Our radiopharmacies label tracers with radiometals in shielded hot cells. We need an automatic cassette synthesizer that runs a sterile single-use kit: it purifies the metal, heats the reaction vial and delivers the product with nobody near, while it reports the activity at the vial.

We run these machines ourselves and repair them after decay, gloved and with hand tools. Parts that wear must come out singly, and acid drips must not reach the inside. Process liquid may touch only the kit. After a stop, or if power or air fails, the liquid must stay where it is. Nothing that shuts the kit's tubes may move in an empty machine. A second machine must be able to stand on the first.

| Need | Target or limit |
|---|---|
| Volume | 80 a year |
| Size | 210 wide, 210 deep, 270 mm high at most |
| Mass | 8 kg at most |
| Electricity | 24 V DC from outside the cell, 150 W at most |
| Cell services | air at 6 to 7 bar, nitrogen at up to 8 bar |
| Kit: cassette | 9.5 mm thick, guided in a channel 112 mm wide |
| Kit: tubes to shut | 18, each 1.6 x 3.2 mm, on a floor 4.5 mm thick; three rows of six, 18 x 24 mm apart |
| Kit: pump tube | 1.5 x 2.5 mm in a sprung race; 15 mL/min at least |
| Kit: gas | 2 bar into a socket of 6.1 mm |
| Syringe | 20 mL, 120 mm long when shut, 70 mm draw, thumb disc up to 23 x 1.5 mm, barrel held by the kit's barbed foot in a hole of 15 mm; 100 N; full stroke within 20 s |
| Vial | 24 mm across; 180 °C; from 95 to 40 °C within 5 minutes |

# The design

## What the kit fixes

The kit sets most positions, so I start from its forces. I allow 20 N to flatten each tube, to be tested. At 2 bar a 20 mL syringe with a bore of 19.1 mm needs 0.2 x 287 = 57 N, which leaves 43 N of the 100 N for friction. I size the syringe drive for peaks of 200 N.

Coordinates: x to the right, y to the back, z up from the floor.

## Cassette flat or upright

An upright cassette on the front face is easy to reach. But 18 pins at up to 31 N push it outward with 560 N, so it needs a door and a latch. Lying flat in a slot, it is pressed onto the deck, and the force closes through two side guides and their M4 screws. Flat wins.

The slot is 112 wide. A guide of 34.5, a gap of 0.5 and the 4 mm shell on each side bring the width to 190. The right guide carries the syringe drive; the left one passes cables and air. Syringe and vial stand in front, 73 either side of the middle, with the pump between them.

## Shutting 18 tubes at a pitch of 18 mm

- **Solenoids:** with the tube shut, about 1 mm of gap is left. There 20 N on a 10 mm pole needs 0.8 T, or 640 ampere-turns. The pitch leaves 3.5 mm for the winding; at 30 long and half copper it takes about 5.5 W. Eighteen take 100 W, which with an 80 W heater breaks the limit of 150 W, and they let go when power fails.
- **Air pistons:** a 10 mm bore gives 78.5 x 0.6 = 47 N at 6 bar. Spring (18 N) and seals (6 N) leave 23 N, and 31 N at 7 bar.

Pistons it is, all in one block, with a nineteenth as the cassette lock. Open tips hang 10 above the deck, so the 9.5 cassette passes. A stroke of 5 brings them within 0.5 of the cassette's floor. Two tube walls are 1.6 thick, so the tube is shut before the stroke ends.

Pilot valves 10 x 22 stand on the cover in the 18 x 24 grid. They latch, and a check valve traps the air behind them, so a stop or a power or air failure moves no plunger while that air lasts. A button at the rear vents them. A switch that the cassette presses turns on the feed to the pilots, the air supply valve and the pump motor.

## Pushing the syringe and knowing the force

A Tr8 x 1 screw needs about 100 x 3.75 x 0.2 = 75 N mm for 100 N and 0.15 N m at the peak. The motor holds 0.26 N m. At 5 mm/s it turns at 300 rpm. A lead of 2 would halve the speed, but its slope of 0.09 hardly stays below a greased friction that can fall to 0.10. With a lead of 1 the slope is 0.04, so the screw locks itself and needs no brake.

That screw is only about 20% efficient, so motor current would show friction rather than plunger force. A ring load cell therefore takes the thrust. A wave spring preloads it with 140 N or more, so it reads push and pull up to 100 N.

The syringe hangs 54 in front of the screw. At 200 N the rail block takes 10.8 N m, about 540 N at either end of its ball rows, some 20 apart, against a rating of 2.55 kN for the whole block. The carriage's back plate is 7.5 thick and, less its two screw holes, 22.2 wide: 10,800 / 208 = 52 MPa. The clamp's blade, 3.5 x 9, is weaker: 5,400 / 47 = 114 MPa in bending and 3,050 / 28.5 = 107 in torsion make about 220, before its bevel is counted. 7075-T6 yields near 500.

The clamp travels 100. The 20 mL syringe uses 70; the rest serves shorter ones.

## Turning the pump

The rotor needs 0.2 N m, 0.35 at the peak. Driven directly, even the syringe's 0.26 N m motor falls short. Gears of 20 and 76 teeth cut the peak to 0.35 / 3.8 = 0.09 N m, within the 0.14 N m that a motor only 20 long holds at rest; what is left at 684 rpm is to be tested. It lies beside the shaft under the deck. I estimate 0.12 mL a turn, so 180 rpm gives over 21 mL/min.

Three acetal rollers hang on studs of a stainless cap. One screw frees the cap for cleaning.

## Heating and cooling the vial

An aluminium cup with an 80 W cartridge hangs from three screws through ceramic spacers. The spacers lose 3 x 2.5 x 20 / 4 = 38 mW/K, or 6 W at 155 K; their screws add about as much. A 230 °C thermostat sits in series with the heater. Still air would cool the jacketed cup slowly, so a 1 mm air jet blows on it. A detector in a tungsten sleeve looks at the vial.

## Keeping acid out

The deck has a dish 6 deep that drains forward over the fascia. The pump seal lies flush with its floor, the syringe well ends in a bonded cup, and an O-ring seals the oven collar. Sponge closes the deck's seams to the shell.

## Pieces, materials, processes

At 80 a year moulds and castings don't repay their tools, so pieces are cut from sheet, plate and bar. Aluminium keeps the mass down: the valve block weighs about 0.7 kg and would weigh 2 kg in steel.

| Pieces | Material | Process and what it asks |
|---|---|---|
| Shell halves | 5052-H32, 4 mm | laser, bend, tap M4; a whole wrap with lips turned under would close round the punch, so two halves are welded on top |
| Base, rear and cell plates | 5052-H32 | laser; flat |
| Deck, guides, dock, fascia, front panel | 6061-T6 | milling |
| Valve block and cover, air block | 6061-T6 | milling; airways drilled straight and plugged |
| Column, bearing blocks, carriage, pump housing, oven cup | 6061-T6 | milling; each pair of bearings shares one bore |
| Plunger clamp | 7075-T6 | milling |
| Plungers, lock pin, pump shaft | 316 | turning; 1,440 plungers a year |
| Rotor cap | 316 | milling; broached hexagon |
| Rollers, guide bushes | acetal | turning |
| Wheel, pinion | brass, 303 | turning, hobbing |
| Oven collar | filled PTFE | turning |
| Gaskets | silicone sponge | cut from sheet |

Motors, rail, screw, bearings, load cell, valves, sensors and sockets are bought.

## Cables and hoses

No cable moves. Eight leads from under the deck rise through a slit grommet at the left. The controller stands on the rear panel with all sockets, and that panel is recessed 12 inside the shell. Air and gas run in 4 mm tube.

## Building and repairing it

Guides and dock go on the deck first, then the tested valve block, the syringe drive, the pump, the front panel, oven and detector, the rear panel, the base and last the shell.

For repair, four side screws free the shell, which slides off to the rear once hoses and plugs are off. With the base plate off too, the syringe motor drops out with its plate and coupling after two screws and one coupling screw; its two leads unplug at the controller. The motor stands in a pocket of the deck: with its encoder it is 39 long and clears the base by 1.

In a stack, two thumb screws M4 x 12 from the box go down through the upper machine's base plate, behind its rear panel, into threads in the roof below: 4 + 3 + 4 = 11 of plate, gap and roof. Their knurled heads, 10 wide, stand in the recess of 12, where gloved fingers can turn them. The holes in the base plate are 5.5, so that the weld between the shell halves needn't be exact.

## Check against the brief

| Target | Verdict |
|---|---|
| 210 x 210 x 270 | met: 190 x 190 x 245, rear fittings inside; plugs and hoses need room behind |
| 8 kg | met on estimate: 6 kg, nearer 6.8 by adding up the pieces; to be weighed |
| 24 V, 150 W | met: 5.3 A x 24 = 127 W |
| Air, nitrogen | met: valves rated 8 bar; regulator takes 8 bar |
| Cassette and 18 tubes | fit met: 10 under the tips, slot 112, pistons 18 x 24 apart; closing force to be tested |
| 15 mL/min | 21 estimated; to be tested |
| 2 bar gas | the check valve takes 0.1 bar, so a regulator of 2 bar would leave 1.9. This one gives 2.2, which leaves 2.2 - 0.1 - 2 = 0.1 bar for the gas valve's drop, to be measured, and nominally stays under the relief valve's 2.3; the tolerances of both settings still have to be worked out |
| 100 N, 20 s | drive met: 70 / 5 = 14 s; whether the foot holds the barrel against a pull of 100 N is to be tested |
| 180 °C | to be tested; 80 W against about 12 W through the mounts |
| 95 to 40 °C in 5 min | 3 to 4 estimated; to be tested |
| Liquid stays put | screw locks, pilots latch, gas valve shuts; how long the trapped air holds is to be tested. Once it has leaked away the springs open the tubes, so to outlast longer failures the air block needs a reservoir, which isn't in the model |
| Nothing that shuts tubes moves when empty | met: the cassette switch cuts off the valves, and the pump motor too, since otherwise only software would keep the rollers still; test runs need a cassette |
| Stacking | met: the front feet end 1 behind the roof's front edge, so a push could drop a loose upper machine. Two thumb screws fasten it to the lower one, and gloved hands can undo them |
| 80 a year | met: no piece needs a mould |
| Vial, thumb disc, syringe foot | met: bore 24.4, slot 24 x 2, hole 15 |
| Activity at the vial | detector fitted; to be calibrated, also with the oven hot beside it |
| Worn parts come out singly | missed: rollers do, but piston seals need valve board and cover off |
| Repair gloved, with hand tools | to be tried: the M2 pilot screws and M2.5 roller screws are small for gloves and may have to grow |
| Acid stays outside | open: beside the foam strip, 2.5 mm of the clamp's slot is uncovered and lets splashes in, as can the open seams of 0.5 mm beside and above the front panel. It needs a second strip, and sponge in those seams; then to be tested |
| Liquid touches only the kit | missed: it does in normal running, but liquid forced back through the gas nozzle could reach the dock as far as the check valve. The kit needs a water-repelling filter behind its gas socket |

Weak spots that stay open:

- The deck is 8 thick under the plungers but only 2 above the syringe motor, from x = 47. The outermost tips reach 47.2, and the strip there leans on the motor's plate. Its deflection needs a test; if it gives too much, pocket and motor plate must start further right.
- Plugs of like sensors, motors and valves fit each other's sockets. A swapped plug meets no other voltage, but only a test run or calibration shows the swap. Swapped motor plugs also swap what the door and cassette switches cut off, so these need keyed plugs before release.
- PTFE and acetal age under radiation, so collar, rollers and bushes need inspection. The dose, and from it when to change them, has to be worked out, for the electronics too.

One is dealt with: the syringe clamp moves unguarded in front; the load cell limits its force. A switch on the hot cell's door, which comes in the box and is wired to the signal socket, cuts off its motor while the door is open, so the clamp has to reach its loading height before.

Two questions: can your kit take that filter, and may the piston seals stay behind valve board and cover? Reaching each one alone would need a new valve block, with a lid for each cylinder at the pitch of 18; how air then gets from pilot to cylinder has to be worked out.

The model that follows has neither the filter nor such a block, and both needs hold up its release, as do the missing seals at the front panel, the reservoir and the keyed motor plugs.

design.py (build123d, millimetres) builds the pieces and their assembly, and ends with product, the parts list, where each made piece names the folder of its shop programs. Its other words: bodies: what moves as one, the first standing still; joins: how the copies of a body hold; joints: a tree, each at 0 in the pose drawn; flexible: thin and springy; stops: copies that meet at the end of a range; couples: gears, screws, belts and cables; springs: their two ends; cables: drawn only; order: each copy with the way it comes from, and how far; show: about six seconds of the product at work; bends: pressed aside as the other moves; yearly: how many are made in a year; spec: the ratings, loads, sizes and flows of such a product; drives: what moves each axis; tools: tool points with their payload; unit: two parts of one bought reducer or screw. Part 1 of 4:

FILE: design.py
"""Cassette synthesizer for radiometal tracers: syringe driver, peristaltic pump, 18 pinch valves, cassette lock and vial oven."""
import math

from build123d import *


# ---- Shell
WIDTH, DEPTH, HEIGHT = 190, 190, 245
FOOT_H = 3
WALL, BEND_R = 4, 5
FRONT_Y, BACK_Y = -DEPTH / 2, DEPTH / 2
INNER_X, FLOOR_Z, ROOF_Z = WIDTH / 2 - WALL, FOOT_H + WALL, HEIGHT - WALL
GAP = 0.5  # seam between the shell and the panels
PANEL_X = FRAME_X = INNER_X - GAP
SHIM_D, SHIM_HOLE = 8, 4.3  # the shell slides on four nylon pads, picked from 0.3 to 0.8 thick to suit its width
RIM_Y = -60  # front edge of the upper body
CHEEK_Z, CHEEK_R = 54, 10  # the cheeks rise from here at 45 degrees
SPONGE_T, SPONGE_BACK, GASKET_W, GASKET_Z = 0.75, 1, 4, 13  # closed-cell sponge in the deck's seams, half as thick again as the shims; set back from the front; wide; lower end
SEAM_X = 70  # the shell turns under as far as this
SIDE_SCREWS = [(-55, 48), (75, 58)]  # y, z
FEET = [(x, y) for x in (-56, 56) for y in (RIM_Y + 6, 82)]  # in a stack all four stand on the roof of the unit below
STACK_AT, STACK_HOLE = (40, 89), 5.5  # here two thumb screws M4 x 12 go through the base plate into the roof of the unit below

# ---- Deck
DECK_Z, DECK_T = 52, 15
UNDER_Z = DECK_Z - DECK_T
ANVIL_T = 8  # floor of the cassette slot
ANVIL_Y = (-39, 62)
REAR_Y, REAR_T = 80, 3  # the rear panel is recessed to guard the sockets
DISH_DEEP, DISH_SLOPE = 6, 35
DISH_X, DISH_Y, DISH_ANGLE = 55.5, -57, 53  # floor of the dish: half width in front, rear edge, run of its sides
DISH_CORNER, DISH_BLEND = 8, 6
LIP, LIP_R = 3, 1
WELL_X, WELL_Y = 73, -71  # syringe on the right, oven on the left
WELL_MOUTH, WELL_D, WELL_DEEP = 25, 15, 13
WELL_WAY, WELL_CUP_BORE, WELL_CUP_PLAY = 13.5, 11.5, 0.1  # a bonded cup carries the well on under the deck
WELL_FLOOR_Z, WELL_FLOOR_T, WELL_RIM_T = 29, 1.5, 2  # the kit's syringe foot has 12 of room under the Luer tip
FOOT_GROOVE_D, FOOT_GROOVE_Z, FOOT_GROOVE_H = 18, 42.5, 2.5  # the barbs of the kit's syringe foot hook in here and hold the barrel down
POSTS = [(-38, -47), (38, -47), (-60, 71), (60, 71)]
WINDOW, WINDOW_SIZE = (-79, 19), (16, 26)  # cable way
GROMMET_RIM, GROMMET_T, GROMMET_TIGHT, GROMMET_SLIT = 1.5, 5, 0.3, 0.4
LEAD_D, INDEX_LEAD_D, LEAD_PITCH = 3, 2, (6.6, 6)  # the eight leads that rise through it
POCKET_R = 5.5

# ---- Fascia and front panel
FASCIA_T = 4
RAMP_X, RAMP_R = (55.5, 68), 14  # the fascia's top edge follows the dish
FASCIA_SCREWS = [(-36, -89), (36, -89)]
FASCIA_BOSS = (14, 11, 14)  # wide, deep, high
FASCIA_SOLE = (62, 68)  # it stands on the base plate only, and rises here to clear the shell's lips
PANEL_Y, PANEL_T, PANEL_BOSS_T = -55, 3, 10
PANEL_CHAMFER = 1.5
SLOT_X, SLOT_Z, SLOT_R = 86, (104, 230), 4
LENS_AT, LENS_W, LENS_H = (-76.5, 222), 5.5, 15.5
LENS_PROUD, LENS_RIM, LENS_FLANGE_T = 0.3, 1.5, 1.5
LIGHT_PITCH, LIGHT_BOARD = 27, (18, 35)
STAYS, STAY_L = [(-56, 233), (48, 233)], (50, 25)  # x, z; each is two long standoffs and a short one
PANEL_BOLT = (86, -48)
STRIP, STRIP_SQUEEZE = (8, 6, 132), 2  # soft foam that halves the slot against splashes and wipes the blade

# ---- Cassette slot
BAY_X, BAY_Z = 56, 67  # half width, roof
GUIDE_H = BAY_Z - DECK_Z
MOUTH_Y, MOUTH_R = (-52, -45), 5  # the guides' noses funnel the cassette in
FRONT_TIE, MID_TIE, REAR_TIE = (72, -43.5), (63, 17), (72, 56)
BLOCK_SCREWS, DOWEL_AT, DOWEL_SLIP = [(62, -38), (62, 47)], (62, 30.5), 4.02
CATCH_Y, CATCH_WAY, PORT_Z = 0, (5.5, 22), 57.5  # at this height the cassette's sockets of 7.8 pass under the plungers
SLOT_SEAL_T = 3  # foam in the gap of 2 between valve block and dock
REAR_SCREWS = [(66, 60), (45, 44.5)]  # x, z: into a guide, into the deck

# ---- Plunger clamp
CLAMP_Z, CLAMP_H = 212, 15
CLAMP_R, CLAMP_CENTRE, CLAMP_BACK = 15, 1.5, 15  # nose radius; its centre and the back face, from the syringe's axis
FORK_W, PRONG_R = 16, 1.5
THUMB_D, THUMB_Z, THUMB_T = 24, 9.4, 2  # takes the thumb disc of a 20 mL syringe
THUMB_RAMPS = [(THUMB_Z, -12, -7.5, -1), (THUMB_Z + THUMB_T, -22, -3.5, 0.4)]  # lead-ins in floor and roof: level, the disc's middle where it ends, run, rise
DETENT_Y, DETENT_Z = -2, 5  # a ball in the left prong closes behind the plunger's neck
NICK_Z, NICK_Y, NICK_T, CLAMP_EDGE = 3.7, -8.7, 1.6, 1
CROWN_Y, CROWN_R = 7, 80
BLADE_X, BLADE_T, BLADE_END = 86.5, 3.5, 0
BLADE_H, BLADE_RELIEF = 9, 2.7  # the blade is lower than the clamp, which can so rise past the slot's end
BLADE_BEVEL, BLADE_BEVEL_Y = 2.5, (-55.5, -51.5)  # clears the slot's round corner
BLADE_SCREWS = (-39, -28, -5)  # y

# ---- Pump rotor
PUMP_Y = -59
RECESS_D, RECESS_Z = 31, DECK_Z - DISH_DEEP  # its floor is the dish's, and keeps no liquid back
ROTOR_Z = RECESS_Z + 0.3
ROLLER_CIRCLE, ROLLER_ANGLES = 18, (60, 180, 300)
ROLLER_D, ROLLER_FLANGE, ROLLER_FLANGE_T, ROLLER_H = 9, 10.5, 0.6, 4.2  # a land of 3.6 for the kit's pump tube of 1.5 x 2.5, which is 3.4 wide when flat
CAP_D, CAP_T, CAP_EDGE = 28.5, 1.2, 0.3  # the tube's upper flange; the tube lies level, and a sprung race under the cassette shuts it against the rollers
CAP_POST_D, CAP_POST_H, ROLLER_ROOM = 17, 4.3, 11.4  # the cap's top lies 0.2 under the cassette
STUD_D, STUD_Z, STUD_THREAD = 4, 0.7, 3.2  # the rollers hang on studs that are one with the cap
SLIM_HEAD, SLIM_HEAD_H, SLIM_HEAD_ROOM, ROLLER_SINK = 5, 0.6, 5.5, STUD_Z + 0.05  # of the screw under each roller
HEX_AF, ROTOR_HEX_TURN, CAP_PLAY = 5, 30, 0.08  # drives cap and wheel; in the cap, which lifts off for cleaning, its flats face the rollers

# ---- Oven
COLLAR_D, VIAL_BORE, COLLAR_PROUD, COLLAR_EDGE = 27, 24.4, 0.3, 0.3  # takes a standard 24 mm vial
OVEN_MOUTH = COLLAR_D + 0.2
COLLAR_Z, COLLAR_FLANGE, COLLAR_FLANGE_T, COLLAR_SEAT = 41, 31, 2, 32
COLLAR_CORD, COLLAR_RING_ROOM = 2, 1.55  # an O-ring between flange and deck keeps spills out of the base
CUP_Z, CUP_D, CUP_FLOOR, NECK_D = 10, 29, 4, 28
EAR_Z, EAR_T, EAR_R = 30, 3, 3.5
OVEN_EARS = [(-12.5, -15), (-12.5, 15), (32, -11.5)]  # from the vial's axis
LUG_X = 26  # holds heater, cut-out and sensor
PROBE_X, PROBE_SCREW_Y = 17, 11.8  # the screws bear on the probes' cold ends
PROBES = {"heater": (5.96, 30, 30, 4.5), "sensor": (3, 18, 20, 16)}  # diameter, depth, length, height in the cup
PROBE_HOLES = {"heater": 6, "sensor": 3.1}  # the heater's is reamed right through
CUT_OUT_Z, CUT_OUT_PITCH, CUT_OUT_D, CUT_OUT_L, BRACKET_T = 11, 24, 15, 13, 0.5  # a half-inch disc thermostat on the lug's end
JACKET_T, JACKET_END, JACKET_SCREW = 2, 14, (11, 11)  # insulation toward shell, fascia and detector; its screws' x and z
OVEN_SPACER_D, SPACER_HOLE = 6, 3.2

# ---- Valve block
VALVE_COLUMNS, VALVE_ROWS = (-45, -27, -9, 9, 27, 45), (-28, -4, 20)
VALVES = [(x, y) for y in VALVE_ROWS for x in VALVE_COLUMNS]
LOCK_AT = (9, 44)
BORES = VALVES + [LOCK_AT]
PINCH_STROKE, LOCK_STROKE, TIP_Z = 5, 5, 62  # the cassette is a consumable and is left out; its tubes of 1.6 x 3.2 lie on a floor 4.5 thick and are shut after 4.2
BORE_D, ROD_D, ROD_HOLE = 10, 5, 5.4
ROD_R, TIP_R, LOCK_TAPER = (ROD_D - 0.03) / 2, 0.3, (1, 2)  # the flat tip covers the flattened tube, 4.1 wide; the lock's taper draws the cassette home
WIPER_Z, WIPER_D, WIPER_H = 2, 6.7, 1.3
BUSH_FLANGE, BUSH_SLEEVE, BUSH_D, BUSH_LEAD = 3, 6, 7, 0.3
BUSH_BORE, BUSH_PLAY = ROD_D + 0.03, 0.07  # the spring holds the bush down; pressed in, it would close on the rod
SPRING_D, SPRING_WIRE, SPRING_COILS, SPRING_FITTED, SPRING_FREE = 9, 0.8, 4.5, 12, 19.5  # 11 N at rest and 18 N at full stroke, against 6 N of seal friction
PISTON_H, GROOVE_D, GROOVE_W, NOSE_D, NOSE_H = 7.2, 7.4, 2, 3.5, 1.5
BLOCK_X, BLOCK_Y, BLOCK_H, BLOCK_R = 56, (-42, 55), 27, 3
FLANGE_X, FLANGE_Y, FLANGE_T = 67, -51.5, 7
NOTCH_X, NOTCH_Y, NOTCH_R = 57, (-32.5, 25), 4.5  # clears the syringe drive
RING_D, RING_CORD, RING_DEEP = 14, 1.5, 1.15  # an O-ring in a counterbore seals each cylinder under the cover
VENT_D, VENT_Z = 3, 12.5
COVER_Z, COVER_T = BAY_Z + BLOCK_H, 10
COVER_SCREWS = [(x, y) for x in (-36, 36) for y in (-36, -12, 12, 36)] + [(0, -36), (22, 46)]
AIRWAY_D, AIRWAY_THREAD, LINK_X = 5, 8, (18, 0)  # drilled in the cover and plugged M6; the front and the rear link between the rows
PILOT_OFFSET, PILOT_PORTS, PILOT_SCREWS, PILOT_PINS, PORT_D = 6, 5, 16, 2.54, 1.5
PILOT_BASE, PILOT_COIL, PILOT_HOLE = (10, 22, 7), (10, 11, 18), 1.5
PILOTS = [(x, y + PILOT_OFFSET, 0) for x, y in VALVES] + [(LOCK_AT[0] - PILOT_OFFSET, LOCK_AT[1], 90)]  # x, y, turn
FEED = PILOT_OFFSET + PILOT_PORTS / 2  # from a bore to its airway
PILOT_H = PILOT_BASE[2] + PILOT_COIL[2]
BOARD_POSTS, BOARD_POST_H = [(x, y) for x in (-50, 50) for y in (-37.5, 50.5)], PILOT_H + 2  # room for the sockets' solder joints
PCB_T = 1.6

# ---- Dock and gas manifold
DOCK_Y, DOCK_H = 57, 30  # it carries no liquid: the five Luer locks are on the cassette's front, and leave with it
PLUG_D, PLUG_Y, PLUG_CORD = 6, 48, 1  # the gas nozzle's O-ring seals in the cassette's socket of 6.1 anywhere within 2 of home, and slides at 3 N
PLUG_GROOVE_D, PLUG_GROOVE_W, PLUG_GROOVE_AT = 4.5, 1.4, 2.5
DOCK_TIES = [(-27, 69), (27, 69)]
GALLERY_Y, GALLERY_Z, GALLERY_L, GAS_D = 63.5, 71, 50, 2.5
REGULATOR_X, REGULATOR_IN_Y, REGULATOR_SCREWS = -28, 71.5, 20
GAS_VALVE_PORTS, GAS_VALVE_SCREW_Y = 14, 74
GAS_OUT_X, GAS_BASE, GAS_UNIT_H, GAS_THREAD = 46, 7, 28, 6.5
RELIEF_X, RELIEF_Y, GAS_CHECK_Z = 18, 66.5, 74  # the check valve lies under the gas valve's outlet; relief valve and sensor are on the cassette's side of it
CHECK_D, CHECK_L, CHECK_TIGHT = 4, 7, 0.15  # seat of a cartridge valve, and the oversize of its barbs
SWITCH_X, SWITCH_L, SWITCH_TIP_Y, SWITCH_NOTCH = 35, 12, 52, 10  # the cassette presses the switch in over its last 1.5; the lead rises in a notch at the rear

# ---- Air block on the rear panel, and the oven's cooling jet
AIR_X, AIR_Z, AIR_BLOCK_X, AIR_BLOCK_T, AIR_BLOCK_H = -79, 74, (-87, -63), 15, 32
SUPPLY_PORTS = 6  # the supply valve stands on top, between inlet and check valve
HELD_X, SUPPLY_VALVE_X = AIR_X + SUPPLY_PORTS, AIR_X + SUPPLY_PORTS / 2
SUPPLY_Z, AIR_CHECK_Z, HELD_Z = 80, 98.5, 95  # inlet and cooling valve; check valve; behind it sensor, release button and outlet
AIR_Y, AIR_SCREWS, AIR_SENSOR_H = REAR_Y - AIR_BLOCK_T / 2, [(-68, SUPPLY_Z), (-83.5, 92)], 18
COOLER_D, COOLER_L, COOLER_OUT = 12, 30, 9
JET_WAY = (AIR_X, REAR_Y - AIR_BLOCK_T - COOLER_OUT)  # the tube goes down through guide and deck
JET_X, JET_Z, JET_TAB = -51, 22, 9

# ---- Syringe drive
STROKE, RISE, LEAD = 100, 8, 1  # the clamp rises 8 from where it stands; the last 30 of the stroke serve shorter syringes
LUER_TIP_Z, SYRINGE_L, SYRINGE_DRAW = 41, 120, 70  # a 20 mL Luer syringe, bore 19.1: its tip, its length when shut, its draw
SCREW_X, SCREW_Y = 69, -17
MOTOR_S, MOTOR_PITCH, MOTOR_PILOT = 42.3, 31, 22  # NEMA 17
MOTOR_Z, SYRINGE_PILOT, PUMP_PILOT = 47, MOTOR_PILOT + 0.02, MOTOR_PILOT + 0.05
MOTOR_L, ENCODER_L = 34, 5
MOUNT_T, MOUNT_HALF, MOUNT_Y, MOUNT_SCREWS = 3, 21.5, 12, [(60, 7.5), (78, 7.5)]  # motor, plate and coupling come out downward as one
PIN_L, PIN_NOTCH = 12, 8.5  # dowels of 4 line up motor plate, guide, column and bearing blocks; where a seat holds one way already, the dowel stands in a notch
MOUNT_PINS, FOOT_PIN_X, THRUST_PIN, TOP_PIN_X = [(SCREW_X, 7.5), (SCREW_X, -33.5)], 73, (62.5, 81), 69.5
COUPLING_Z, COUPLING_D, COUPLING_L, COUPLING_SCREWS = 50.5, 16, 18, (4.5, 13)
COUPLING_ROOM, KEY_WAY_D = COUPLING_D + 4, 4
SCREW_Z = 60  # lower end of the lead screw
COLUMN_X, COLUMN_Y, COLUMN_T, KEY = (58, 90), 11, 11, 1
COLUMN_Z = (BAY_Z - KEY, 233)
RIB_W, RIB_Y, RIB_Z = 9, 40, 170  # the rib and its bolt take the syringe's overhung load
COLUMN_BOLTS = [(63, 16.5), (83, 16.5), (COLUMN_X[1] - RIB_W / 2, 35)]
ARM_X, ARM_NOSE, ARM_R = 88, 14.5, 6  # the two bearing blocks
THRUST_Z, THRUST_T, THRUST_SCREWS, THRUST_NOTCH_Z = 70, 15, (69, 77), 78.5
PAIR_Z, PRELOAD_ROOM = THRUST_Z + 3, 2  # a nested wave spring presses the thrust bearings up against the load cell with about 140 N, so that it reads push and pull
PRELOAD_D, PRELOAD_HOLE, PRELOAD_FREE = 15.6, 12.8, 3.1  # it bears on the outer ring only, and the bearing nut's socket passes through it
PRELOAD_TURNS, PRELOAD_STRIP, PRELOAD_WAVES, PRELOAD_PRESS = 7, 0.2, 3, 0.2
CELL_D, CELL_HOLE, CELL_H, CELL_LEAD, CELL_NOTCH = 15.9, 9, 7, 2.6, (3, 5)  # the controller stops the plunger 57 N over its friction, which is 2 bar
CELL_PLATE_T, CELL_PLATE_HOLE, CELL_PLATE_Y, CELL_TURN = 3, 10, 1, 60
TOP_Z, TOP_T, TOP_SCREWS, TOP_FLOAT = COLUMN_Z[1] - KEY, 7, (62.5, 76.5), 0.5  # the top bearing floats, so all thrust goes through the load cell
RETAINER_PITCH, RETAINER_T, RETAINER_HOLE = 23, 1.5, 12.5
RAIL_L, RAIL_PITCH, RAIL_W, RAIL_H = 144, 20, 9, 10
RAIL_Y, RAIL_Z = COLUMN_Y + KEY, 157.5
RAIL_HOLES = [RAIL_Z + k * RAIL_PITCH for k in range(-3, 4)]
RUNNER_Z, RUNNER_PITCH = 200.5, (15, 16)
CARRIAGE_Y, CARRIAGE_Z, PLATE_T = RAIL_Y - RAIL_H, 188, 7.5
SLAB_Z, SLAB_T, SLAB_X, SLAB_Y, SLAB_SLOT = CLAMP_Z, BLADE_H, 57.5, (-25, -44), 9
NUT_CIRCLE = 16
HOME_X, SENSOR_GAP, HOME_L, INDEX_L = 83, 1.5, 25, 12
BUFFER_AT, BUFFER_D, BUFFER_H = (83.5, -3.5), 8, 2.8  # the buffers stop the carriage before the clamp's blade reaches the end of its slot

# ---- Pump drive
MODULE, PINION_TEETH, WHEEL_TEETH, BACKLASH = 0.8, 20, 76, 0.08
PUMP_CENTRES = MODULE * (PINION_TEETH + WHEEL_TEETH) / 2
HOUSING_Z, HOUSING_T, HOUSING_X = 19.5, 4, 25
HOUSING_Y, TOWER_Y = (-22, 61), (-11, 15)  # from the pump's axis
HOUSING_BOLTS, HOUSING_SINK = [(-20, -3), (20, -3)], 2
SPIGOT_D, SPIGOT_H = 20, 6.1
SEAL_STOP = UNDER_Z + SPIGOT_H - 0.1  # the seal is pressed down onto the spigot, flush with the dish's floor
PUMP_SEAT, JOURNAL_D = 16.5, 5.99
BEARING_W, BEARINGS = 5, {625: (5, 8.5, 16), 696: (6, 8.9, 15)}  # bore, inner ring, outside
SPACER_L, SPACER_BORE = PUMP_SEAT - 2 * BEARING_W, 13  # both spacers are faced to one length, so that neither press nor screws load the balls
SEAL_D, SEAL_OD, SEAL_H, SEAL_LEAD, SHAFT_WAY = 8, 12, 3, (0.3, 0.8), 10.5
WHEEL_Z, WHEEL_W, WHEEL_HUB = 10.5, 5, 8.8
PINION_Z, PINION_W, PINION_HUB, PINION_H, PINION_SCREW_Z = 10, 6, 12, 11, 8.5
PINION_TURN, PINION_BORE = 180 / PINION_TEETH, 5.02
INDEX_AT, MAGNET_SEAT = (-17, -17), 4.1
SHAFT_Z, SHAFT_THREADS, SHAFT_BEVEL = WHEEL_Z + 0.5, (8, 7), 0.6
SHAFT_LEVELS = [z - SHAFT_Z for z in (HOUSING_Z + 0.3, HOUSING_Z + PUMP_SEAT, ROTOR_Z, ROTOR_Z + 3.3)]

# ---- Detector, rear panel and controller
DETECTOR_Y, DETECTOR_Z, SLEEVE_D, SLEEVE_L = -49, 24, 16, 30
HOLDER_Y, HOLDER_W, HOLDER_T, HOLDER_Z, HOLDER_PITCH, HOLDER_SINK = -28, 32, 12, 11, 23, 4.5
SOCKET_X, SOCKET_Z = 72, {"power": 94, "detector B": 123, "detector A": 152, "signal": 181, "ethernet": 210}
CONTROLLER_AT, CONTROLLER_SIZE, CONTROLLER_POST_H = (-17, 180), (136, 92), 7
CONTROLLER_HOLES = [(x, y) for x in (-64, 0, 64) for y in (-42, 42)]
HEADERS = {"heater": (-49, -35), "syringe motor": (-32, -36), "pump motor": (-12, -36), "gas valve": (17, -43.5), "pressure": (29, -43.5), "power": (51, -36),
           "encoder": (-62, -25), "detector": (-62, -9), "oven sensor": (-62, 5), "index": (-62, 19), "air": (-62, 31), "light": (-48, 39), "valves": (-24, 39), "home": (14, 39),
           "detector B": (62, -24), "detector A": (62, -12), "signal": (60, 6), "ethernet": (62, 28), "force": (-53, 8)}  # on the controller
VALVE_BOARD_EDGE, VALVE_HEADER, COOLER_HEADER, SUPPLY_HEADER, SWITCH_HEADER = 4, (-30, 42), (-46, 37), (-50, 13), (-11, 46)
VENT_SLOTS = [(x, z) for x in range(-42, 43, 7) for z in (22, 112, 200)]
VENT_SLOT, CLINCH_HOLE = (3, 20), 4.2

# ---- Patterns that two pieces share
DECK_BOLTS = [(s * x, y) for x, y in (FRONT_TIE, REAR_TIE) for s in (-1, 1)] + [(-MID_TIE[0], MID_TIE[1])] + COLUMN_BOLTS + DOCK_TIES
LEADS = {(column, row): (column * LEAD_PITCH[0] / 2, (row - 1.5) * LEAD_PITCH[1]) for column in (-1, 1) for row in range(4)}
INDEX_LEAD = (-1, 0)
HOLDER_BOLTS = [(-WELL_X + s * HOLDER_PITCH / 2, HOLDER_Y) for s in (-1, 1)]
LIGHT_SCREWS = [(LENS_AT[0], LENS_AT[1] + s * LIGHT_PITCH / 2) for s in (-1, 1)]
ROLLERS = [(ROLLER_CIRCLE / 2 * math.cos(math.radians(a)), ROLLER_CIRCLE / 2 * math.sin(math.radians(a))) for a in ROLLER_ANGLES]
SPRING_Z = BAY_Z + WIPER_Z + WIPER_H + BUSH_FLANGE
BLADE_Z = CLAMP_Z + (CLAMP_EDGE + BLADE_H) / 2
HOME_Z = BLADE_Z + RISE
CELL_Z = PAIR_Z + 2 * BEARING_W
TOP_BEARING_Z = TOP_Z + TOP_T - BEARING_W
COLUMN_MIDDLE = COLUMN_Y + COLUMN_T / 2
RUNNER_SCREWS = [(SCREW_X + i * RUNNER_PITCH[0] / 2, RUNNER_Z + j * RUNNER_PITCH[1] / 2) for i in (-1, 1) for j in (-1, 1)]
CELL_SCREWS = [(s * RETAINER_PITCH / 2 * math.cos(math.radians(CELL_TURN)), s * RETAINER_PITCH / 2 * math.sin(math.radians(CELL_TURN))) for s in (-1, 1)]
SUPPLY_SCREWS = [(SUPPLY_VALVE_X + s * PILOT_SCREWS / 2, AIR_Y) for s in (-1, 1)]
CONTROLLER_POSTS = [(CONTROLLER_AT[0] + x, CONTROLLER_AT[1] + z) for x, z in CONTROLLER_HOLES]
CONTROLLER_EDGES = (-CONTROLLER_SIZE[0] / 2, CONTROLLER_SIZE[0] / 2, -CONTROLLER_SIZE[1] / 2, CONTROLLER_SIZE[1] / 2)
LIGHT_EDGES = (-LIGHT_BOARD[0] / 2, LIGHT_BOARD[0] / 2, -LIGHT_BOARD[1] / 2, LIGHT_BOARD[1] / 2)
VALVE_BOARD_EDGES = tuple(BOARD_POSTS[k][axis] + s * VALVE_BOARD_EDGE for axis in (0, 1) for k, s in ((0, -1), (-1, 1)))
GAS_SCREWS = [(REGULATOR_X + s * REGULATOR_SCREWS / 2, REGULATOR_IN_Y) for s in (-1, 1)] + [(s * GAS_VALVE_PORTS / 2, GAS_VALVE_SCREW_Y) for s in (-1, 1)]
GAS_RISERS = [(REGULATOR_X, REGULATOR_IN_Y), (REGULATOR_X, GALLERY_Y), (-GAS_VALVE_PORTS / 2, GALLERY_Y), (GAS_VALVE_PORTS / 2, GALLERY_Y)]

# ---- Metric screws: pitch, clearance hole, countersink
PITCH = {2: 0.4, 2.5: 0.45, 3: 0.5, 4: 0.7, 5: 0.8, 6: 1}
CLEAR = {2: 2.4, 3: 3.4, 4: 4.5}
SINK = {3: 6.72, 4: 8.96}  # ISO 10642
HEAD_ROOM = 6  # counterbore for M3
FINE = 0.5  # pitch of the M5 sensors and of the lead screw's end
LEAD_IN = 0.4
PRESS, SEAT_PRESS = 0.02, 0.01  # interference of pins, and of bearings in their seats (M7)
UP, DOWN, LEFT, RIGHT, FORE, AFT = (0, 0, 1), (0, 0, -1), (-1, 0, 0), (1, 0, 0), (0, -1, 0), (0, 1, 0)
VENTS = ([((x, BLOCK_Y[0], VENT_Z), FORE, VALVE_ROWS[1] - BLOCK_Y[0] - 3.5) for x in VALVE_COLUMNS]  # mouth, its way, depth
         + [((x, BLOCK_Y[1], VENT_Z), AFT, BLOCK_Y[1] - VALVE_ROWS[2] - 3.5) for x in VALVE_COLUMNS])  # one passes through the lock's spring room
AIR_IN = ((-BLOCK_X, VALVE_ROWS[1] + FEED, COVER_T / 2), LEFT, BLOCK_X + 1)
AIRWAYS = ([((x, y, COVER_T / 2), way, abs(y - VALVE_ROWS[1] - FEED) + 0.5) for x, y, way in zip(LINK_X, BLOCK_Y, (FORE, AFT))]  # the rear link feeds the lock too
           + [((s * BLOCK_X, y + FEED, COVER_T / 2), (s, 0, 0), BLOCK_X + 1) for y in VALVE_ROWS for s in (-1, 1)])
AIRWAY_PLUGS = [((x, y, COVER_Z + z), way) for (x, y, z), way, depth in AIRWAYS if (x, y, z) != AIR_IN[0]]
GAS_PORTS = [((REGULATOR_X, REAR_Y, GALLERY_Z - DECK_Z), AFT, REAR_Y - REGULATOR_IN_Y + 0.5),  # M5: inlet, two galleries, sensor, nozzle
             ((0.1 - BAY_X, GALLERY_Y, GALLERY_Z - DECK_Z), LEFT, GALLERY_L), ((BAY_X - 0.1, GALLERY_Y, GALLERY_Z - DECK_Z), RIGHT, GALLERY_L),
             ((GAS_OUT_X, GALLERY_Y, DOCK_H), UP, GAS_THREAD + 1.5), ((GAS_OUT_X, DOCK_Y, PORT_Z - DECK_Z), FORE, GAS_THREAD + 1.5)]
REAR_HOLES = {CLEAR[3]: STAYS + AIR_SCREWS, CLINCH_HOLE: CONTROLLER_POSTS, CLEAR[4]: [(s * x, z) for x, z in REAR_SCREWS for s in (-1, 1)],
              10.5: [(REGULATOR_X, GALLERY_Z), (RELIEF_X, GALLERY_Z), (AIR_X, SUPPLY_Z), (HELD_X, HELD_Z)], 16.2: [(SOCKET_X, z) for z in SOCKET_Z.values()]}
ON = (Align.CENTER, Align.CENTER, Align.MIN)
BELOW = (Align.CENTER, Align.CENTER, Align.MAX)


# ---- Features that the pieces share
def facing(point, way):
    """A place whose z axis points along way."""
    return Plane(origin=point, z_dir=way).location


def at_z(points, z):
    return [(x, y, z) for x, y, *_ in points]


def both_sides(points):
    return [(side * x, *rest) for x, *rest in points for side in (-1, 1)]


def square(x, y, pitch):
    return [(x + i * pitch / 2, y + j * pitch / 2) for i in (-1, 1) for j in (-1, 1)]


def polar(radius, angle, x=0, y=0):
    return (x + radius * math.cos(math.radians(angle)), y + radius * math.sin(math.radians(angle)))


def along_pilots(pitch, across=False):
    """Pairs of points on each pilot valve."""
    return [polar(side * pitch / 2, turn + (0 if across else 90), x, y) for x, y, turn in PILOTS for side in (-1, 1)]


def span(x0, x1, y0, y1, radius=0, mode=Mode.ADD):
    """A rectangle between its edges, in the open sketch."""
    with Locations(((x0 + x1) / 2, (y0 + y1) / 2)):
        if radius:
            RectangleRounded(abs(x1 - x0), abs(y1 - y0), radius, mode=mode)
        else:
            Rectangle(abs(x1 - x0), abs(y1 - y0), mode=mode)


def corners(sketch, points):
    """The vertices of a sketch that lie at these points."""
    return [sketch.vertices().sort_by_distance((*p, 0))[0] for p in points]


def bore(mouths, way, d, depth, mouth=0, angle=90):
    """Holes from a face that looks along way; mouth is the diameter of a countersink or lead-in."""
    with Locations(*[facing(p, way) for p in mouths]):
        Cylinder(d / 2, depth, align=BELOW, mode=Mode.SUBTRACT)
        if mouth:
            Cone(d / 2, mouth / 2, (mouth - d) / 2 / math.tan(math.radians(angle / 2)), align=BELOW, mode=Mode.SUBTRACT)


def seat(mouths, way, d, depth):
    """Bores that fit, with a lead-in."""
    bore(mouths, way, d, depth, d + 2 * LEAD_IN)


def tapped(mouths, way, d, depth):
    """Blind threads; the core hole runs two pitches deeper."""
    bore(mouths, way, d, depth)
    bore(mouths, way, d - PITCH[d], depth + 2 * PITCH[d])


def pin_notch(mouth, depth):
    """The outline of a round-ended notch for a dowel, in the open sketch; it runs along y, both ways from its mouth."""
    with Locations(mouth):
        SlotOverall(2 * depth, DOWEL_SLIP, rotation=90)


def hexagon(across, z0, z1, mode=Mode.ADD, turn=0):
    with BuildSketch(Plane.XY.offset(z0)) as section:
        RegularPolygon(across / 2, 6, major_radius=False, rotation=turn)
    extrude(section.sketch, amount=z1 - z0, mode=mode)


def rod(d, z0, z1, at=(0, 0), mode=Mode.ADD):
    with Locations((*at, z0)):
        Cylinder(d / 2, z1 - z0, align=ON, mode=mode)


def turned(*outline):
    """A body of revolution about z from (radius, z) corners, added to the open part."""
    with BuildSketch(Plane.XZ) as section:
        Polygon(*outline, align=None)
    revolve(section.sketch, Axis.Z)


# ---- Outside
def make_right_shell():
    """Bent in two halves that are welded along the top, because the U is too deep for the brake"""
    high = HEIGHT - FOOT_H
    cheek = CHEEK_Z - FOOT_H
    knees = [(FRONT_Y, cheek), (RIM_Y, cheek + RIM_Y - FRONT_Y)]
    with BuildPart() as shell:
        with BuildSketch(Plane.XZ):
            span(-WIDTH / 2, WIDTH / 2, 0, high, BEND_R + WALL)
            span(-INNER_X, INNER_X, WALL, high - WALL, BEND_R, Mode.SUBTRACT)
            span(-WIDTH, 0, 0, high, mode=Mode.SUBTRACT)
            span(0, SEAM_X, 0, WALL, mode=Mode.SUBTRACT)
        extrude(amount=DEPTH / 2, both=True)
        with BuildSketch(Plane.YZ) as side:
            Polygon((FRONT_Y, -1), (BACK_Y + 1, -1), (BACK_Y + 1, high + 1), (RIM_Y, high + 1), knees[1], knees[0], align=None)
            fillet(corners(side, knees), CHEEK_R)
        extrude(amount=WIDTH, both=True, mode=Mode.INTERSECT)
        bore([(WIDTH / 2, y, z - FOOT_H) for y, z in SIDE_SCREWS], RIGHT, CLEAR[4], WALL, SINK[4])
        bore([(*STACK_AT, high)], UP, 4, WALL)  # M4, for the unit above
    return shell.part


def make_left_shell():
    with BuildPart() as shell:
        add(mirror(make_right_shell(), Plane.YZ, mode=Mode.PRIVATE))
    return shell.part


def make_base_plate():
    with BuildPart() as base:
        Box(2 * (SEAM_X - GAP), DEPTH, WALL, align=ON)
        bore(at_z(POSTS + FASCIA_SCREWS, 0), DOWN, CLEAR[4], WALL, SINK[4])
        bore(at_z(both_sides([STACK_AT]), 0), DOWN, STACK_HOLE, WALL)
    return base.part


def fascia_outline(half, bottom, top):
    """All that lies under the deck's lip, seen from the front."""
    low = top - DISH_DEEP
    ramp = [(RAMP_X[1], top), (RAMP_X[0], low), (-RAMP_X[0], low), (-RAMP_X[1], top)]
    with BuildSketch() as outline:
        Polygon((-half, bottom), (half, bottom), (half, top), *ramp, (-half, top), align=None)
        fillet(corners(outline, ramp), RAMP_R)
    return outline.sketch


def make_fascia():
    """Origin: the middle of its lower front edge."""
    wide, deep, high = FASCIA_BOSS
    with BuildPart() as fascia:
        with BuildSketch(Plane.XZ) as face:
            add(fascia_outline(PANEL_X, GAP, DECK_Z - LIP - FLOOR_Z - GAP))
            fillet(corners(face, [(-PANEL_X, GAP), (PANEL_X, GAP)]), BEND_R)
            Polygon((-FASCIA_SOLE[1], GAP), (-FASCIA_SOLE[0], 0), (FASCIA_SOLE[0], 0), (FASCIA_SOLE[1], GAP), align=None)
        extrude(amount=-FASCIA_T)
        with Locations(*[(x, deep / 2, 0) for x, y in FASCIA_SCREWS]):
            Box(wide, deep, high, align=ON)
        tapped([(x, y - FRONT_Y, 0) for x, y in FASCIA_SCREWS], DOWN, 4, 9.5)
    return fascia.part


def make_side_gasket():
    """Closes the seam to the shell along the deck, up the guide and down the fascia; the shim is its stop. Lies flat, the machine's y and z as x and y"""
    front, (y, z), notch = FRONT_Y + SPONGE_BACK, SIDE_SCREWS[0], SHIM_D / 2 + 0.1
    with BuildPart() as gasket:
        with BuildSketch():
            with Locations((y, z)):
                Circle(notch + GASKET_W)
            span(front, 0, DECK_Z, BAY_Z, mode=Mode.SUBTRACT)
            span(front, y, DECK_Z - GASKET_W, DECK_Z)
            span(front, FRONT_Y + FASCIA_T, GASKET_Z, DECK_Z)
            span(y + notch, y + notch + GASKET_W, z, BAY_Z)
            with Locations((y, z + notch)):
                SlotCenterToCenter(2 * notch, 2 * notch, rotation=90, mode=Mode.SUBTRACT)
        extrude(amount=SPONGE_T)
    return gasket.part


def make_slot_seal():
    """Closes the cassette slot's roof between valve block and dock"""
    with BuildPart() as strip:
        Box(2 * BAY_X, FLANGE_T, SLOT_SEAL_T, align=ON)
    return strip.part


def make_well_cup():
    """Hangs by its rim in the syringe's well, bonded all round; origin in its floor"""
    rim, body, hole = (WELL_D - WELL_CUP_PLAY) / 2, (WELL_WAY - WELL_CUP_PLAY) / 2, WELL_CUP_BORE / 2
    ledge = DECK_Z - WELL_DEEP - WELL_FLOOR_Z
    with BuildPart() as cup:
        turned((0, -WELL_FLOOR_T), (body - LEAD_IN, -WELL_FLOOR_T), (body, LEAD_IN - WELL_FLOOR_T), (body, ledge), (rim, ledge), (rim, ledge + WELL_RIM_T),
               (hole, ledge + WELL_RIM_T), (hole, 0), (0, 0))
    return cup.part


def dish_outline(ahead=15):
    """The dish's floor, carried on past the front edge."""
    run = 1 / math.tan(math.radians(DISH_ANGLE))
    front, rear = DISH_X + ahead * run, DISH_X - (DISH_Y - FRONT_Y) * run
    with BuildSketch() as floor:
        Polygon((-front, FRONT_Y - ahead), (front, FRONT_Y - ahead), (rear, DISH_Y), (-rear, DISH_Y), align=None)
        fillet(floor.vertices().group_by(Axis.Y)[-1], DISH_CORNER)
    return floor.sketch


def deck_blank():
    """The plate with its dish and its rounded front edge."""
    floor = DECK_T - DISH_DEEP
    with BuildPart() as plate:
        with BuildSketch():
            span(-FRAME_X, FRAME_X, FRONT_Y - 5, REAR_Y)
        extrude(amount=DECK_T)
        extrude(Plane.XY.offset(floor) * dish_outline(), amount=DISH_DEEP + 1, taper=DISH_SLOPE - 90, mode=Mode.SUBTRACT)
        level = [e for e in plate.edges() if e.bounding_box().size.Z < 0.01 and e.center().Z > 1]
        fillet([e for e in level if FRONT_Y - 4 < e.center().Y < REAR_Y - 1 and abs(e.center().X) < FRAME_X - 1], DISH_BLEND)
        split(bisect_by=Plane.XZ.offset(-FRONT_Y), keep=Keep.BOTTOM)
        front = plate.faces().sort_by(Axis.Y)[0]
        fillet([e for e in front.edges() if e.bounding_box().min.Z > 1], LIP_R)
    return plate.part


def make_deck():
    """Origin: on its underside, in the middle of the machine."""
    anvil, motor_seat = DECK_T - ANVIL_T, MOTOR_Z + MOUNT_T - UNDER_Z
    pump, oven = [(0, PUMP_Y)], [(-WELL_X, WELL_Y)]
    with BuildPart() as deck:
        add(deck_blank())
        with BuildSketch(Plane.XZ.offset(-FRONT_Y)):
            add(fascia_outline(WIDTH / 2, -1, DECK_T - LIP))
        extrude(amount=-FASCIA_T, mode=Mode.SUBTRACT)
        with BuildSketch():  # room for the motors
            span(-WIDTH, WIDTH, *ANVIL_Y)
            span(-30, 30, PUMP_Y + PUMP_CENTRES - MOTOR_S / 2 - 0.45, 0, POCKET_R)
        extrude(amount=anvil, mode=Mode.SUBTRACT)
        with BuildSketch():
            span(SCREW_X - MOUNT_HALF - GAP, WIDTH, ANVIL_Y[0], MOUNT_Y + GAP, POCKET_R)
        extrude(amount=motor_seat, mode=Mode.SUBTRACT)
        with BuildSketch(), Locations(WINDOW):
            RectangleRounded(*WINDOW_SIZE, POCKET_R)
        extrude(amount=DECK_T, mode=Mode.SUBTRACT)
        # Wells
        bore([(WELL_X, WELL_Y, DECK_T)], UP, WELL_D, WELL_DEEP, WELL_MOUTH, 120)
        bore([(WELL_X, WELL_Y, DECK_T)], UP, WELL_WAY, DECK_T)
        rod(FOOT_GROOVE_D, FOOT_GROOVE_Z - UNDER_Z, FOOT_GROOVE_Z + FOOT_GROOVE_H - UNDER_Z, (WELL_X, WELL_Y), Mode.SUBTRACT)
        bore(at_z(oven, 0), DOWN, OVEN_MOUTH, DECK_T)
        bore(at_z(oven, 0), DOWN, COLLAR_SEAT, COLLAR_Z + COLLAR_FLANGE_T + COLLAR_RING_ROOM - UNDER_Z)
        tapped([(x - WELL_X, y + WELL_Y, 0) for x, y in OVEN_EARS], DOWN, 3, 6)
        # Pump
        bore(at_z(pump, DECK_T), UP, RECESS_D, DECK_Z - RECESS_Z)
        seat(at_z(pump, 0), DOWN, SPIGOT_D, SPIGOT_H)
        seat(at_z(pump, RECESS_Z - UNDER_Z), UP, SEAL_OD, RECESS_Z - UNDER_Z)
        tapped([(x, y + PUMP_Y, 0) for x, y in HOUSING_BOLTS], DOWN, 3, 6)
        # Syringe motor
        bore([(SCREW_X, SCREW_Y, motor_seat)], DOWN, COUPLING_ROOM, DECK_T)
        bore(at_z(MOUNT_SCREWS, motor_seat), DOWN, CLEAR[3], DECK_T)
        bore(at_z(MOUNT_PINS, motor_seat), DOWN, CLEAR[4], DECK_T)
        # Guides, dock, column, panels, posts, detector and shell
        bore(at_z(DECK_BOLTS + [JET_WAY], 0), DOWN, CLEAR[4], DECK_T)
        bore(at_z(both_sides([PANEL_BOLT]), 0), DOWN, CLEAR[3], DECK_T)
        seat(at_z(both_sides([DOWEL_AT]), DECK_T), UP, 4 - PRESS, DECK_T)
        tapped(at_z(POSTS, 0), DOWN, 4, 9.5)
        bore(at_z(HOLDER_BOLTS, 0), DOWN, 3, DECK_T)
        for side in (-1, 1):
            tapped([(side * FRAME_X, SIDE_SCREWS[0][0], SIDE_SCREWS[0][1] - UNDER_Z)], (side, 0, 0), 4, 9.5)
        tapped([(x, REAR_Y, z - UNDER_Z) for x, z in both_sides(REAR_SCREWS[1:])], AFT, 4, 8.5)
    return deck.part


def round_window(more):
    """The cable way's outline, wider by more all round."""
    RectangleRounded(WINDOW_SIZE[0] + 2 * more, WINDOW_SIZE[1] + 2 * more, POCKET_R + more)


def make_cable_grommet():
    """The leads are laid in through its slits, which close as it is pushed into its seat"""
    with BuildPart() as grommet:
        with BuildSketch():
            round_window(GROMMET_RIM + GROMMET_TIGHT)
            for lead, (x, y) in LEADS.items():
                with Locations((x, y)):
                    Circle((INDEX_LEAD_D if lead == INDEX_LEAD else LEAD_D) / 2, mode=Mode.SUBTRACT)
                span(x, math.copysign(WINDOW_SIZE[0], x), y - GROMMET_SLIT / 2, y + GROMMET_SLIT / 2, mode=Mode.SUBTRACT)
        extrude(amount=GROMMET_T)
    return grommet.part


def guide(side):
    """One wall of the cassette slot, bedded on the deck in flange sealant, as the dock is; origin on the deck, in the middle of the machine."""
    nose = (side * BAY_X, MOUTH_Y[1])
    here = lambda points, z: [(side * x, y, z) for x, y in points]
    with BuildPart() as wall:
        with BuildSketch() as plan:
            Polygon(*[nose, (side * FRAME_X, MOUTH_Y[0]), (side * FRAME_X, REAR_Y), (side * BAY_X, REAR_Y)][::side], align=None)
            fillet(corners(plan, [nose]), MOUTH_R)
        extrude(amount=GUIDE_H)
        tapped(here([FRONT_TIE, REAR_TIE], 0), DOWN, 4, 11.2)
        tapped(here(BLOCK_SCREWS, GUIDE_H), UP, 4, 10.5)
        bore(here([PANEL_BOLT], 0), DOWN, CLEAR[3], GUIDE_H)
        seat(here([DOWEL_AT], 0), DOWN, DOWEL_SLIP, GUIDE_H)
        catch = [(side * FRAME_X, CATCH_Y, PORT_Z - DECK_Z)]
        bore(catch, (side, 0, 0), 5, FRAME_X)
        bore(catch, (side, 0, 0), *CATCH_WAY)
        tapped([(side * FRAME_X, SIDE_SCREWS[1][0], SIDE_SCREWS[1][1] - DECK_Z)], (side, 0, 0), 4, 9.5)
        tapped([(side * REAR_SCREWS[0][0], REAR_Y, REAR_SCREWS[0][1] - DECK_Z)], AFT, 4, 8.5)
        if side > 0:
            bore([(SCREW_X, SCREW_Y, 0)], DOWN, COUPLING_ROOM, GUIDE_H)
            bore([(FRAME_X, SCREW_Y, COUPLING_Z + COUPLING_SCREWS[1] - DECK_Z)], RIGHT, KEY_WAY_D, FRAME_X - SCREW_X)  # key way to the coupling's screw
            bore(at_z(COLUMN_BOLTS, 0), DOWN, CLEAR[4], GUIDE_H)
            tapped(at_z(MOUNT_SCREWS, 0), DOWN, 3, 8)
            with BuildSketch(Plane.XY.offset(GUIDE_H)):
                span(0, WIDTH, COLUMN_Y - 0.04, RIB_Y + 0.04)
            extrude(amount=-KEY, mode=Mode.SUBTRACT)
            seat([(FOOT_PIN_X, COLUMN_MIDDLE, GUIDE_H - KEY)], UP, 4 - PRESS, GUIDE_H)
            seat(at_z(MOUNT_PINS, 0), DOWN, 4 - PRESS, GUIDE_H)
        else:
            tapped(here([MID_TIE], 0), DOWN, 4, 11.2)
            bore(at_z([JET_WAY], 0), DOWN, CLEAR[4], GUIDE_H)
            with BuildSketch(), Locations(WINDOW):
                RectangleRounded(*WINDOW_SIZE, POCKET_R)
            extrude(amount=GUIDE_H, mode=Mode.SUBTRACT)
            with BuildSketch(Plane.XY.offset(GUIDE_H)), Locations(WINDOW):
                round_window(GROMMET_RIM)
            extrude(amount=-GROMMET_T, mode=Mode.SUBTRACT)
    return wall.part


def make_left_guide():
    return guide(-1)


def make_right_guide():
    return guide(1)


def make_front_panel():
    """Origin: the middle of its lower front edge."""
    high = ROOF_Z - GAP - BAY_Z
    bosses = [(x, z - BAY_Z) for x, z in STAYS + LIGHT_SCREWS]
    with BuildPart() as panel:
        with BuildSketch(Plane.XZ) as face:
            span(-PANEL_X, PANEL_X, 0, high)
            fillet(face.vertices().group_by(Axis.Y)[-1], BEND_R)
        extrude(amount=-PANEL_T)
        chamfer(panel.edges().filter_by(Axis.X).group_by(Axis.Z)[0].sort_by(Axis.Y)[0], PANEL_CHAMFER)
        with BuildSketch(Plane.XZ):
            span(SLOT_X, WIDTH, SLOT_Z[0] - BAY_Z, SLOT_Z[1] - BAY_Z, SLOT_R)
            with Locations((LENS_AT[0], LENS_AT[1] - BAY_Z)):
                SlotOverall(LENS_H, LENS_W, rotation=90)
        extrude(amount=-PANEL_T, mode=Mode.SUBTRACT)
        with BuildSketch(Plane.XZ.offset(-PANEL_T)):  # bosses
            with Locations(*bosses):
                Circle(3.5)
            for side in (-1, 1):
                span(side * (PANEL_BOLT[0] - 5), side * PANEL_X, 0, 12)
        extrude(amount=PANEL_T - PANEL_BOSS_T)
        tapped([(x, PANEL_BOSS_T, z) for x, z in bosses], AFT, 3, 6.8)
        tapped([(x, y - PANEL_Y, 0) for x, y in both_sides([PANEL_BOLT])], DOWN, 3, 6.5)
    return panel.part


def make_status_lens():
    """Its flange lies on z = 0, behind the panel."""
    with BuildPart() as lens:
        with BuildSketch():
            SlotOverall(LENS_H - 0.1, LENS_W - 0.1, rotation=90)
        extrude(amount=PANEL_T + LENS_PROUD)
        chamfer(lens.edges().group_by(Axis.Z)[-1], LENS_PROUD)
        with BuildSketch():
            SlotOverall(LENS_H + 2 * LENS_RIM, LENS_W + 2 * LENS_RIM, rotation=90)
        extrude(amount=-LENS_FLANGE_T)
    return lens.part


def make_lip_strip():
    with BuildPart() as strip:
        Box(STRIP[0], STRIP[2], STRIP[1], align=ON)
    return strip.part


def clamp_blank():
    """The clamp with square edges; origin on the syringe's axis, in its underside."""
    inner, outer = BLADE_X - WELL_X, BLADE_X + BLADE_T - WELL_X
    heel = (outer, CLAMP_BACK - 2)
    tangent = math.degrees(math.atan2(heel[1] - CLAMP_CENTRE, heel[0]) - math.acos(CLAMP_R / math.dist(heel, (0, CLAMP_CENTRE))))
    nose = [polar(CLAMP_R, angle, 0, CLAMP_CENTRE) for angle in (180, 270, tangent)]
    tips = [(side * FORK_W / 2, CLAMP_CENTRE - math.sqrt(CLAMP_R ** 2 - FORK_W ** 2 / 4)) for side in (-1, 1)]
    with BuildPart() as clamp:
        with BuildSketch() as plan:
            with BuildLine():
                ThreePointArc(*nose)
                Polyline(nose[2], heel, (outer, BLADE_END - WELL_Y), (inner, BLADE_END - WELL_Y), (inner, CLAMP_BACK), (-CLAMP_R, CLAMP_BACK), nose[0])
            make_face()
            fillet(corners(plan, [(-CLAMP_R, CLAMP_BACK)]), 3)
            span(inner - 7, inner, CLAMP_BACK - BLADE_RELIEF, CLAMP_BACK + 9, BLADE_RELIEF, Mode.SUBTRACT)  # cutter relief beside the blade
        extrude(amount=CLAMP_H)
        with BuildSketch(Plane.XY.offset(THUMB_Z + THUMB_T)) as fork:  # what stays below the roof
            add(plan.sketch_local)
            Circle(FORK_W / 2, mode=Mode.SUBTRACT)
            span(-FORK_W / 2, FORK_W / 2, -2 * CLAMP_R, 0, mode=Mode.SUBTRACT)
            fillet(corners(fork, tips), PRONG_R)
        split(bisect_by=Plane.XY.offset(THUMB_Z + THUMB_T))
        extrude(amount=-THUMB_Z - THUMB_T)
        with BuildSketch(Plane.XY.offset(THUMB_Z)), Locations((0, -CLAMP_R)):
            SlotCenterToCenter(2 * CLAMP_R, THUMB_D, rotation=90)
        extrude(amount=THUMB_T, mode=Mode.SUBTRACT)
        with BuildSketch(Plane.XY.offset(NICK_Z)):
            span(-WIDTH, WIDTH, -WIDTH, NICK_Y)
        extrude(amount=NICK_T, mode=Mode.SUBTRACT)
        bore([(-CLAMP_R, DETENT_Y, DETENT_Z)], LEFT, 4, CLAMP_R)
        with BuildSketch(Plane.YZ):  # the roof falls away toward the front
            span(-2 * CLAMP_R, CROWN_Y, THUMB_Z + THUMB_T, CLAMP_H + 1)
            with Locations((CROWN_Y, CLAMP_H - CROWN_R)):
                Circle(CROWN_R, mode=Mode.SUBTRACT)
        extrude(amount=WIDTH, both=True, mode=Mode.SUBTRACT)
        with BuildSketch(Plane.XY.offset(BLADE_H)):
            span(inner - 7, WIDTH, CLAMP_BACK - BLADE_RELIEF, DEPTH, BLADE_RELIEF)
        extrude(amount=CLAMP_H, mode=Mode.SUBTRACT)
        bore([(outer, y - WELL_Y, BLADE_Z - CLAMP_Z) for y in BLADE_SCREWS], RIGHT, CLEAR[3], BLADE_T, SINK[3])
    return clamp.part

def make_plunger_clamp():
    with BuildPart() as clamp:
        add(clamp_blank())
        chamfer(clamp.edges().group_by(Axis.Z)[0], CLAMP_EDGE)
        for level, end, run, rise in THUMB_RAMPS:
            with BuildSketch(Plane.XY.offset(level)), Locations((0, end - CLAMP_R)):
                SlotCenterToCenter(2 * CLAMP_R, THUMB_D, rotation=90)
            extrude(amount=math.hypot(run, rise), dir=Vector(0, run, rise).normalized(), mode=Mode.SUBTRACT)
        with BuildSketch(Plane.XY.offset(BLADE_H)), Locations((BLADE_X - GAP - WELL_X, sum(BLADE_BEVEL_Y) / 2 - WELL_Y)):
            SlotCenterToCenter(BLADE_BEVEL_Y[1] - BLADE_BEVEL_Y[0], 2 * (BLADE_BEVEL + GAP), rotation=90)
        extrude(amount=-BLADE_BEVEL - GAP / 2, taper=45, mode=Mode.SUBTRACT)
    return clamp.part


def make_oven_collar():
    """Of filled PTFE, which is red-brown as sold. The cup's neck presses it up against its O-ring, and it is free to grow sideways."""
    r, top = COLLAR_D / 2, DECK_Z + COLLAR_PROUD - COLLAR_Z
    with BuildPart() as collar:
        turned((VIAL_BORE / 2, 0), (COLLAR_FLANGE / 2, 0), (COLLAR_FLANGE / 2, COLLAR_FLANGE_T), (r, COLLAR_FLANGE_T), (r, top - COLLAR_EDGE),
               (r - COLLAR_EDGE, top), (VIAL_BORE / 2 + COLLAR_EDGE, top), (VIAL_BORE / 2, top - COLLAR_EDGE))
    return collar.part


def make_roller():
    """Its screw's head lies sunk in the flange."""
    r, flange, hole, room = ROLLER_D / 2, ROLLER_FLANGE / 2, (STUD_D + 0.1) / 2, SLIM_HEAD_ROOM / 2
    with BuildPart() as roller:
        turned((room, 0), (flange, 0), (flange, ROLLER_FLANGE_T / 2), (r, ROLLER_FLANGE_T), (r, ROLLER_H), (hole, ROLLER_H), (hole, ROLLER_SINK), (room, ROLLER_SINK))
    return roller.part


def rotor_blank():
    """The cap with its hub and three studs, before the hexagon is broached; origin in the hub's underside."""
    top = CAP_POST_H + CAP_T
    with BuildPart() as cap:
        with BuildSketch():
            Circle(CAP_POST_D / 2)
            with Locations(*ROLLERS):
                Circle(ROLLER_ROOM / 2, mode=Mode.SUBTRACT)
        extrude(amount=CAP_POST_H)
        rod(CAP_D, CAP_POST_H, top)
        chamfer(cap.edges().group_by(Axis.Z)[-1], CAP_EDGE)
        for at in ROLLERS:
            rod(STUD_D, STUD_Z, CAP_POST_H, at)
        tapped(at_z(ROLLERS, STUD_Z), DOWN, 2.5, STUD_THREAD)
        bore([(0, 0, top)], UP, HEX_AF - 0.05, top, SINK[3])
    return cap.part


def make_rotor_cap():
    with BuildPart() as cap:
        add(rotor_blank())
        hexagon(HEX_AF, 0, CAP_POST_H + CAP_T, Mode.SUBTRACT, ROTOR_HEX_TURN)
    return cap.part


def make_rear_panel():
    """Lies flat, outside down; origin under the middle of the machine, on the floor's level"""
    with BuildPart() as panel:
        with BuildSketch():
            span(-PANEL_X, PANEL_X, FLOOR_Z + GAP, ROOF_Z - GAP, BEND_R)
            for d, places in REAR_HOLES.items():
                with Locations(*places):
                    Circle(d / 2, mode=Mode.SUBTRACT)
            with Locations(*VENT_SLOTS):
                SlotOverall(VENT_SLOT[1], VENT_SLOT[0], rotation=90, mode=Mode.SUBTRACT)
        extrude(amount=REAR_T)
    return panel.part


# ---- Pinch valves and cassette lock
def make_valve_block():
    """Origin: on the roof of the cassette slot, in the middle of the machine."""
    mouth, bore_floor = BLOCK_H - RING_DEEP, WIPER_Z + WIPER_H
    with BuildPart() as block:
        with BuildSketch():
            span(-FLANGE_X, FLANGE_X, FLANGE_Y, BLOCK_Y[1], BLOCK_R)
            span(NOTCH_X, WIDTH, *NOTCH_Y, NOTCH_R, Mode.SUBTRACT)
        extrude(amount=FLANGE_T)
        with BuildSketch():
            span(-BLOCK_X, BLOCK_X, *BLOCK_Y, BLOCK_R)
        extrude(amount=BLOCK_H)
        bore(at_z(BORES, BLOCK_H), UP, RING_D, RING_DEEP)
        seat(at_z(BORES, mouth), UP, BORE_D, mouth - bore_floor)
        bore(at_z(BORES, bore_floor), UP, WIPER_D, WIPER_H)
        bore(at_z(BORES, bore_floor), UP, ROD_HOLE, bore_floor)
        for vent, way, depth in VENTS:
            bore([vent], way, VENT_D, depth)
        tapped(at_z(COVER_SCREWS, BLOCK_H), UP, 4, 11.5)
        bore(at_z(both_sides(BLOCK_SCREWS), 0), DOWN, CLEAR[4], FLANGE_T)
        seat(at_z(both_sides([DOWEL_AT]), 0), DOWN, DOWEL_SLIP, FLANGE_T)
    return block.part


def make_valve_cover():
    """Drilled airways feed the pilots; each pilot's other port goes right through to its cylinder."""
    ports = at_z(along_pilots(PILOT_PORTS), COVER_T)
    with BuildPart() as cover:
        with BuildSketch():
            span(-BLOCK_X, BLOCK_X, *BLOCK_Y, BLOCK_R)
        extrude(amount=COVER_T)
        for mouth, way, depth in AIRWAYS:
            bore([mouth], way, 6, AIRWAY_THREAD)
            bore([mouth], way, AIRWAY_D, depth)
        bore(ports[::2], UP, PORT_D, COVER_T)
        bore(ports[1::2], UP, PORT_D, COVER_T / 2)
        tapped(at_z(along_pilots(PILOT_SCREWS), COVER_T), UP, 2, 4)
        tapped(at_z(BOARD_POSTS, COVER_T), UP, 3, 7)
        bore(at_z(COVER_SCREWS, COVER_T), UP, CLEAR[4], COVER_T)
    return cover.part


def plunger(stroke, *tip):
    """Rod, stop collar and piston; origin at the tip, whose corners are given. Without a cassette the collar lands on the bush after the stroke."""
    under = SPRING_Z + SPRING_FITTED - TIP_Z
    collar = SPRING_Z + BUSH_SLEEVE + stroke - TIP_Z
    piston, top = (BORE_D - 0.08) / 2, under + PISTON_H
    groove = (under + (PISTON_H - GROOVE_W) / 2, under + (PISTON_H + GROOVE_W) / 2)
    with BuildPart() as pin:
        with BuildSketch(Plane.XZ) as section:
            Polygon((0, 0), *tip, (ROD_R, collar), (BUSH_D / 2, collar), (BUSH_D / 2, under), (piston - LEAD_IN, under), (piston, under + LEAD_IN),
                    (piston, groove[0]), (GROOVE_D / 2, groove[0]), (GROOVE_D / 2, groove[1]), (piston, groove[1]), (piston, top - LEAD_IN),
                    (piston - LEAD_IN, top), (NOSE_D / 2, top), (NOSE_D / 2, top + NOSE_H), (0, top + NOSE_H), align=None)
            fillet(corners(section, tip[:1]), TIP_R)
        revolve(axis=Axis.Z)
    return pin.part


def make_pinch_plunger():
    return plunger(PINCH_STROKE, (ROD_R, 0))


def make_lock_pin():
    return plunger(LOCK_STROKE, (ROD_R - LOCK_TAPER[0], 0), (ROD_R, LOCK_TAPER[1]))


def make_guide_bush():
    hole, flange, top = BUSH_BORE / 2, (BORE_D - BUSH_PLAY) / 2, BUSH_FLANGE + BUSH_SLEEVE
    with BuildPart() as bush:
        turned((hole, 0), (flange - LEAD_IN, 0), (flange, LEAD_IN), (flange, BUSH_FLANGE), (BUSH_D / 2, BUSH_FLANGE), (BUSH_D / 2, top),
               (hole + BUSH_LEAD, top), (hole, top - BUSH_LEAD))
    return bush.part


def make_return_spring():
    """A coil spring, drawn as its envelope at the fitted length"""
    return sleeve(SPRING_D, SPRING_D - 2 * SPRING_WIRE, SPRING_FITTED)
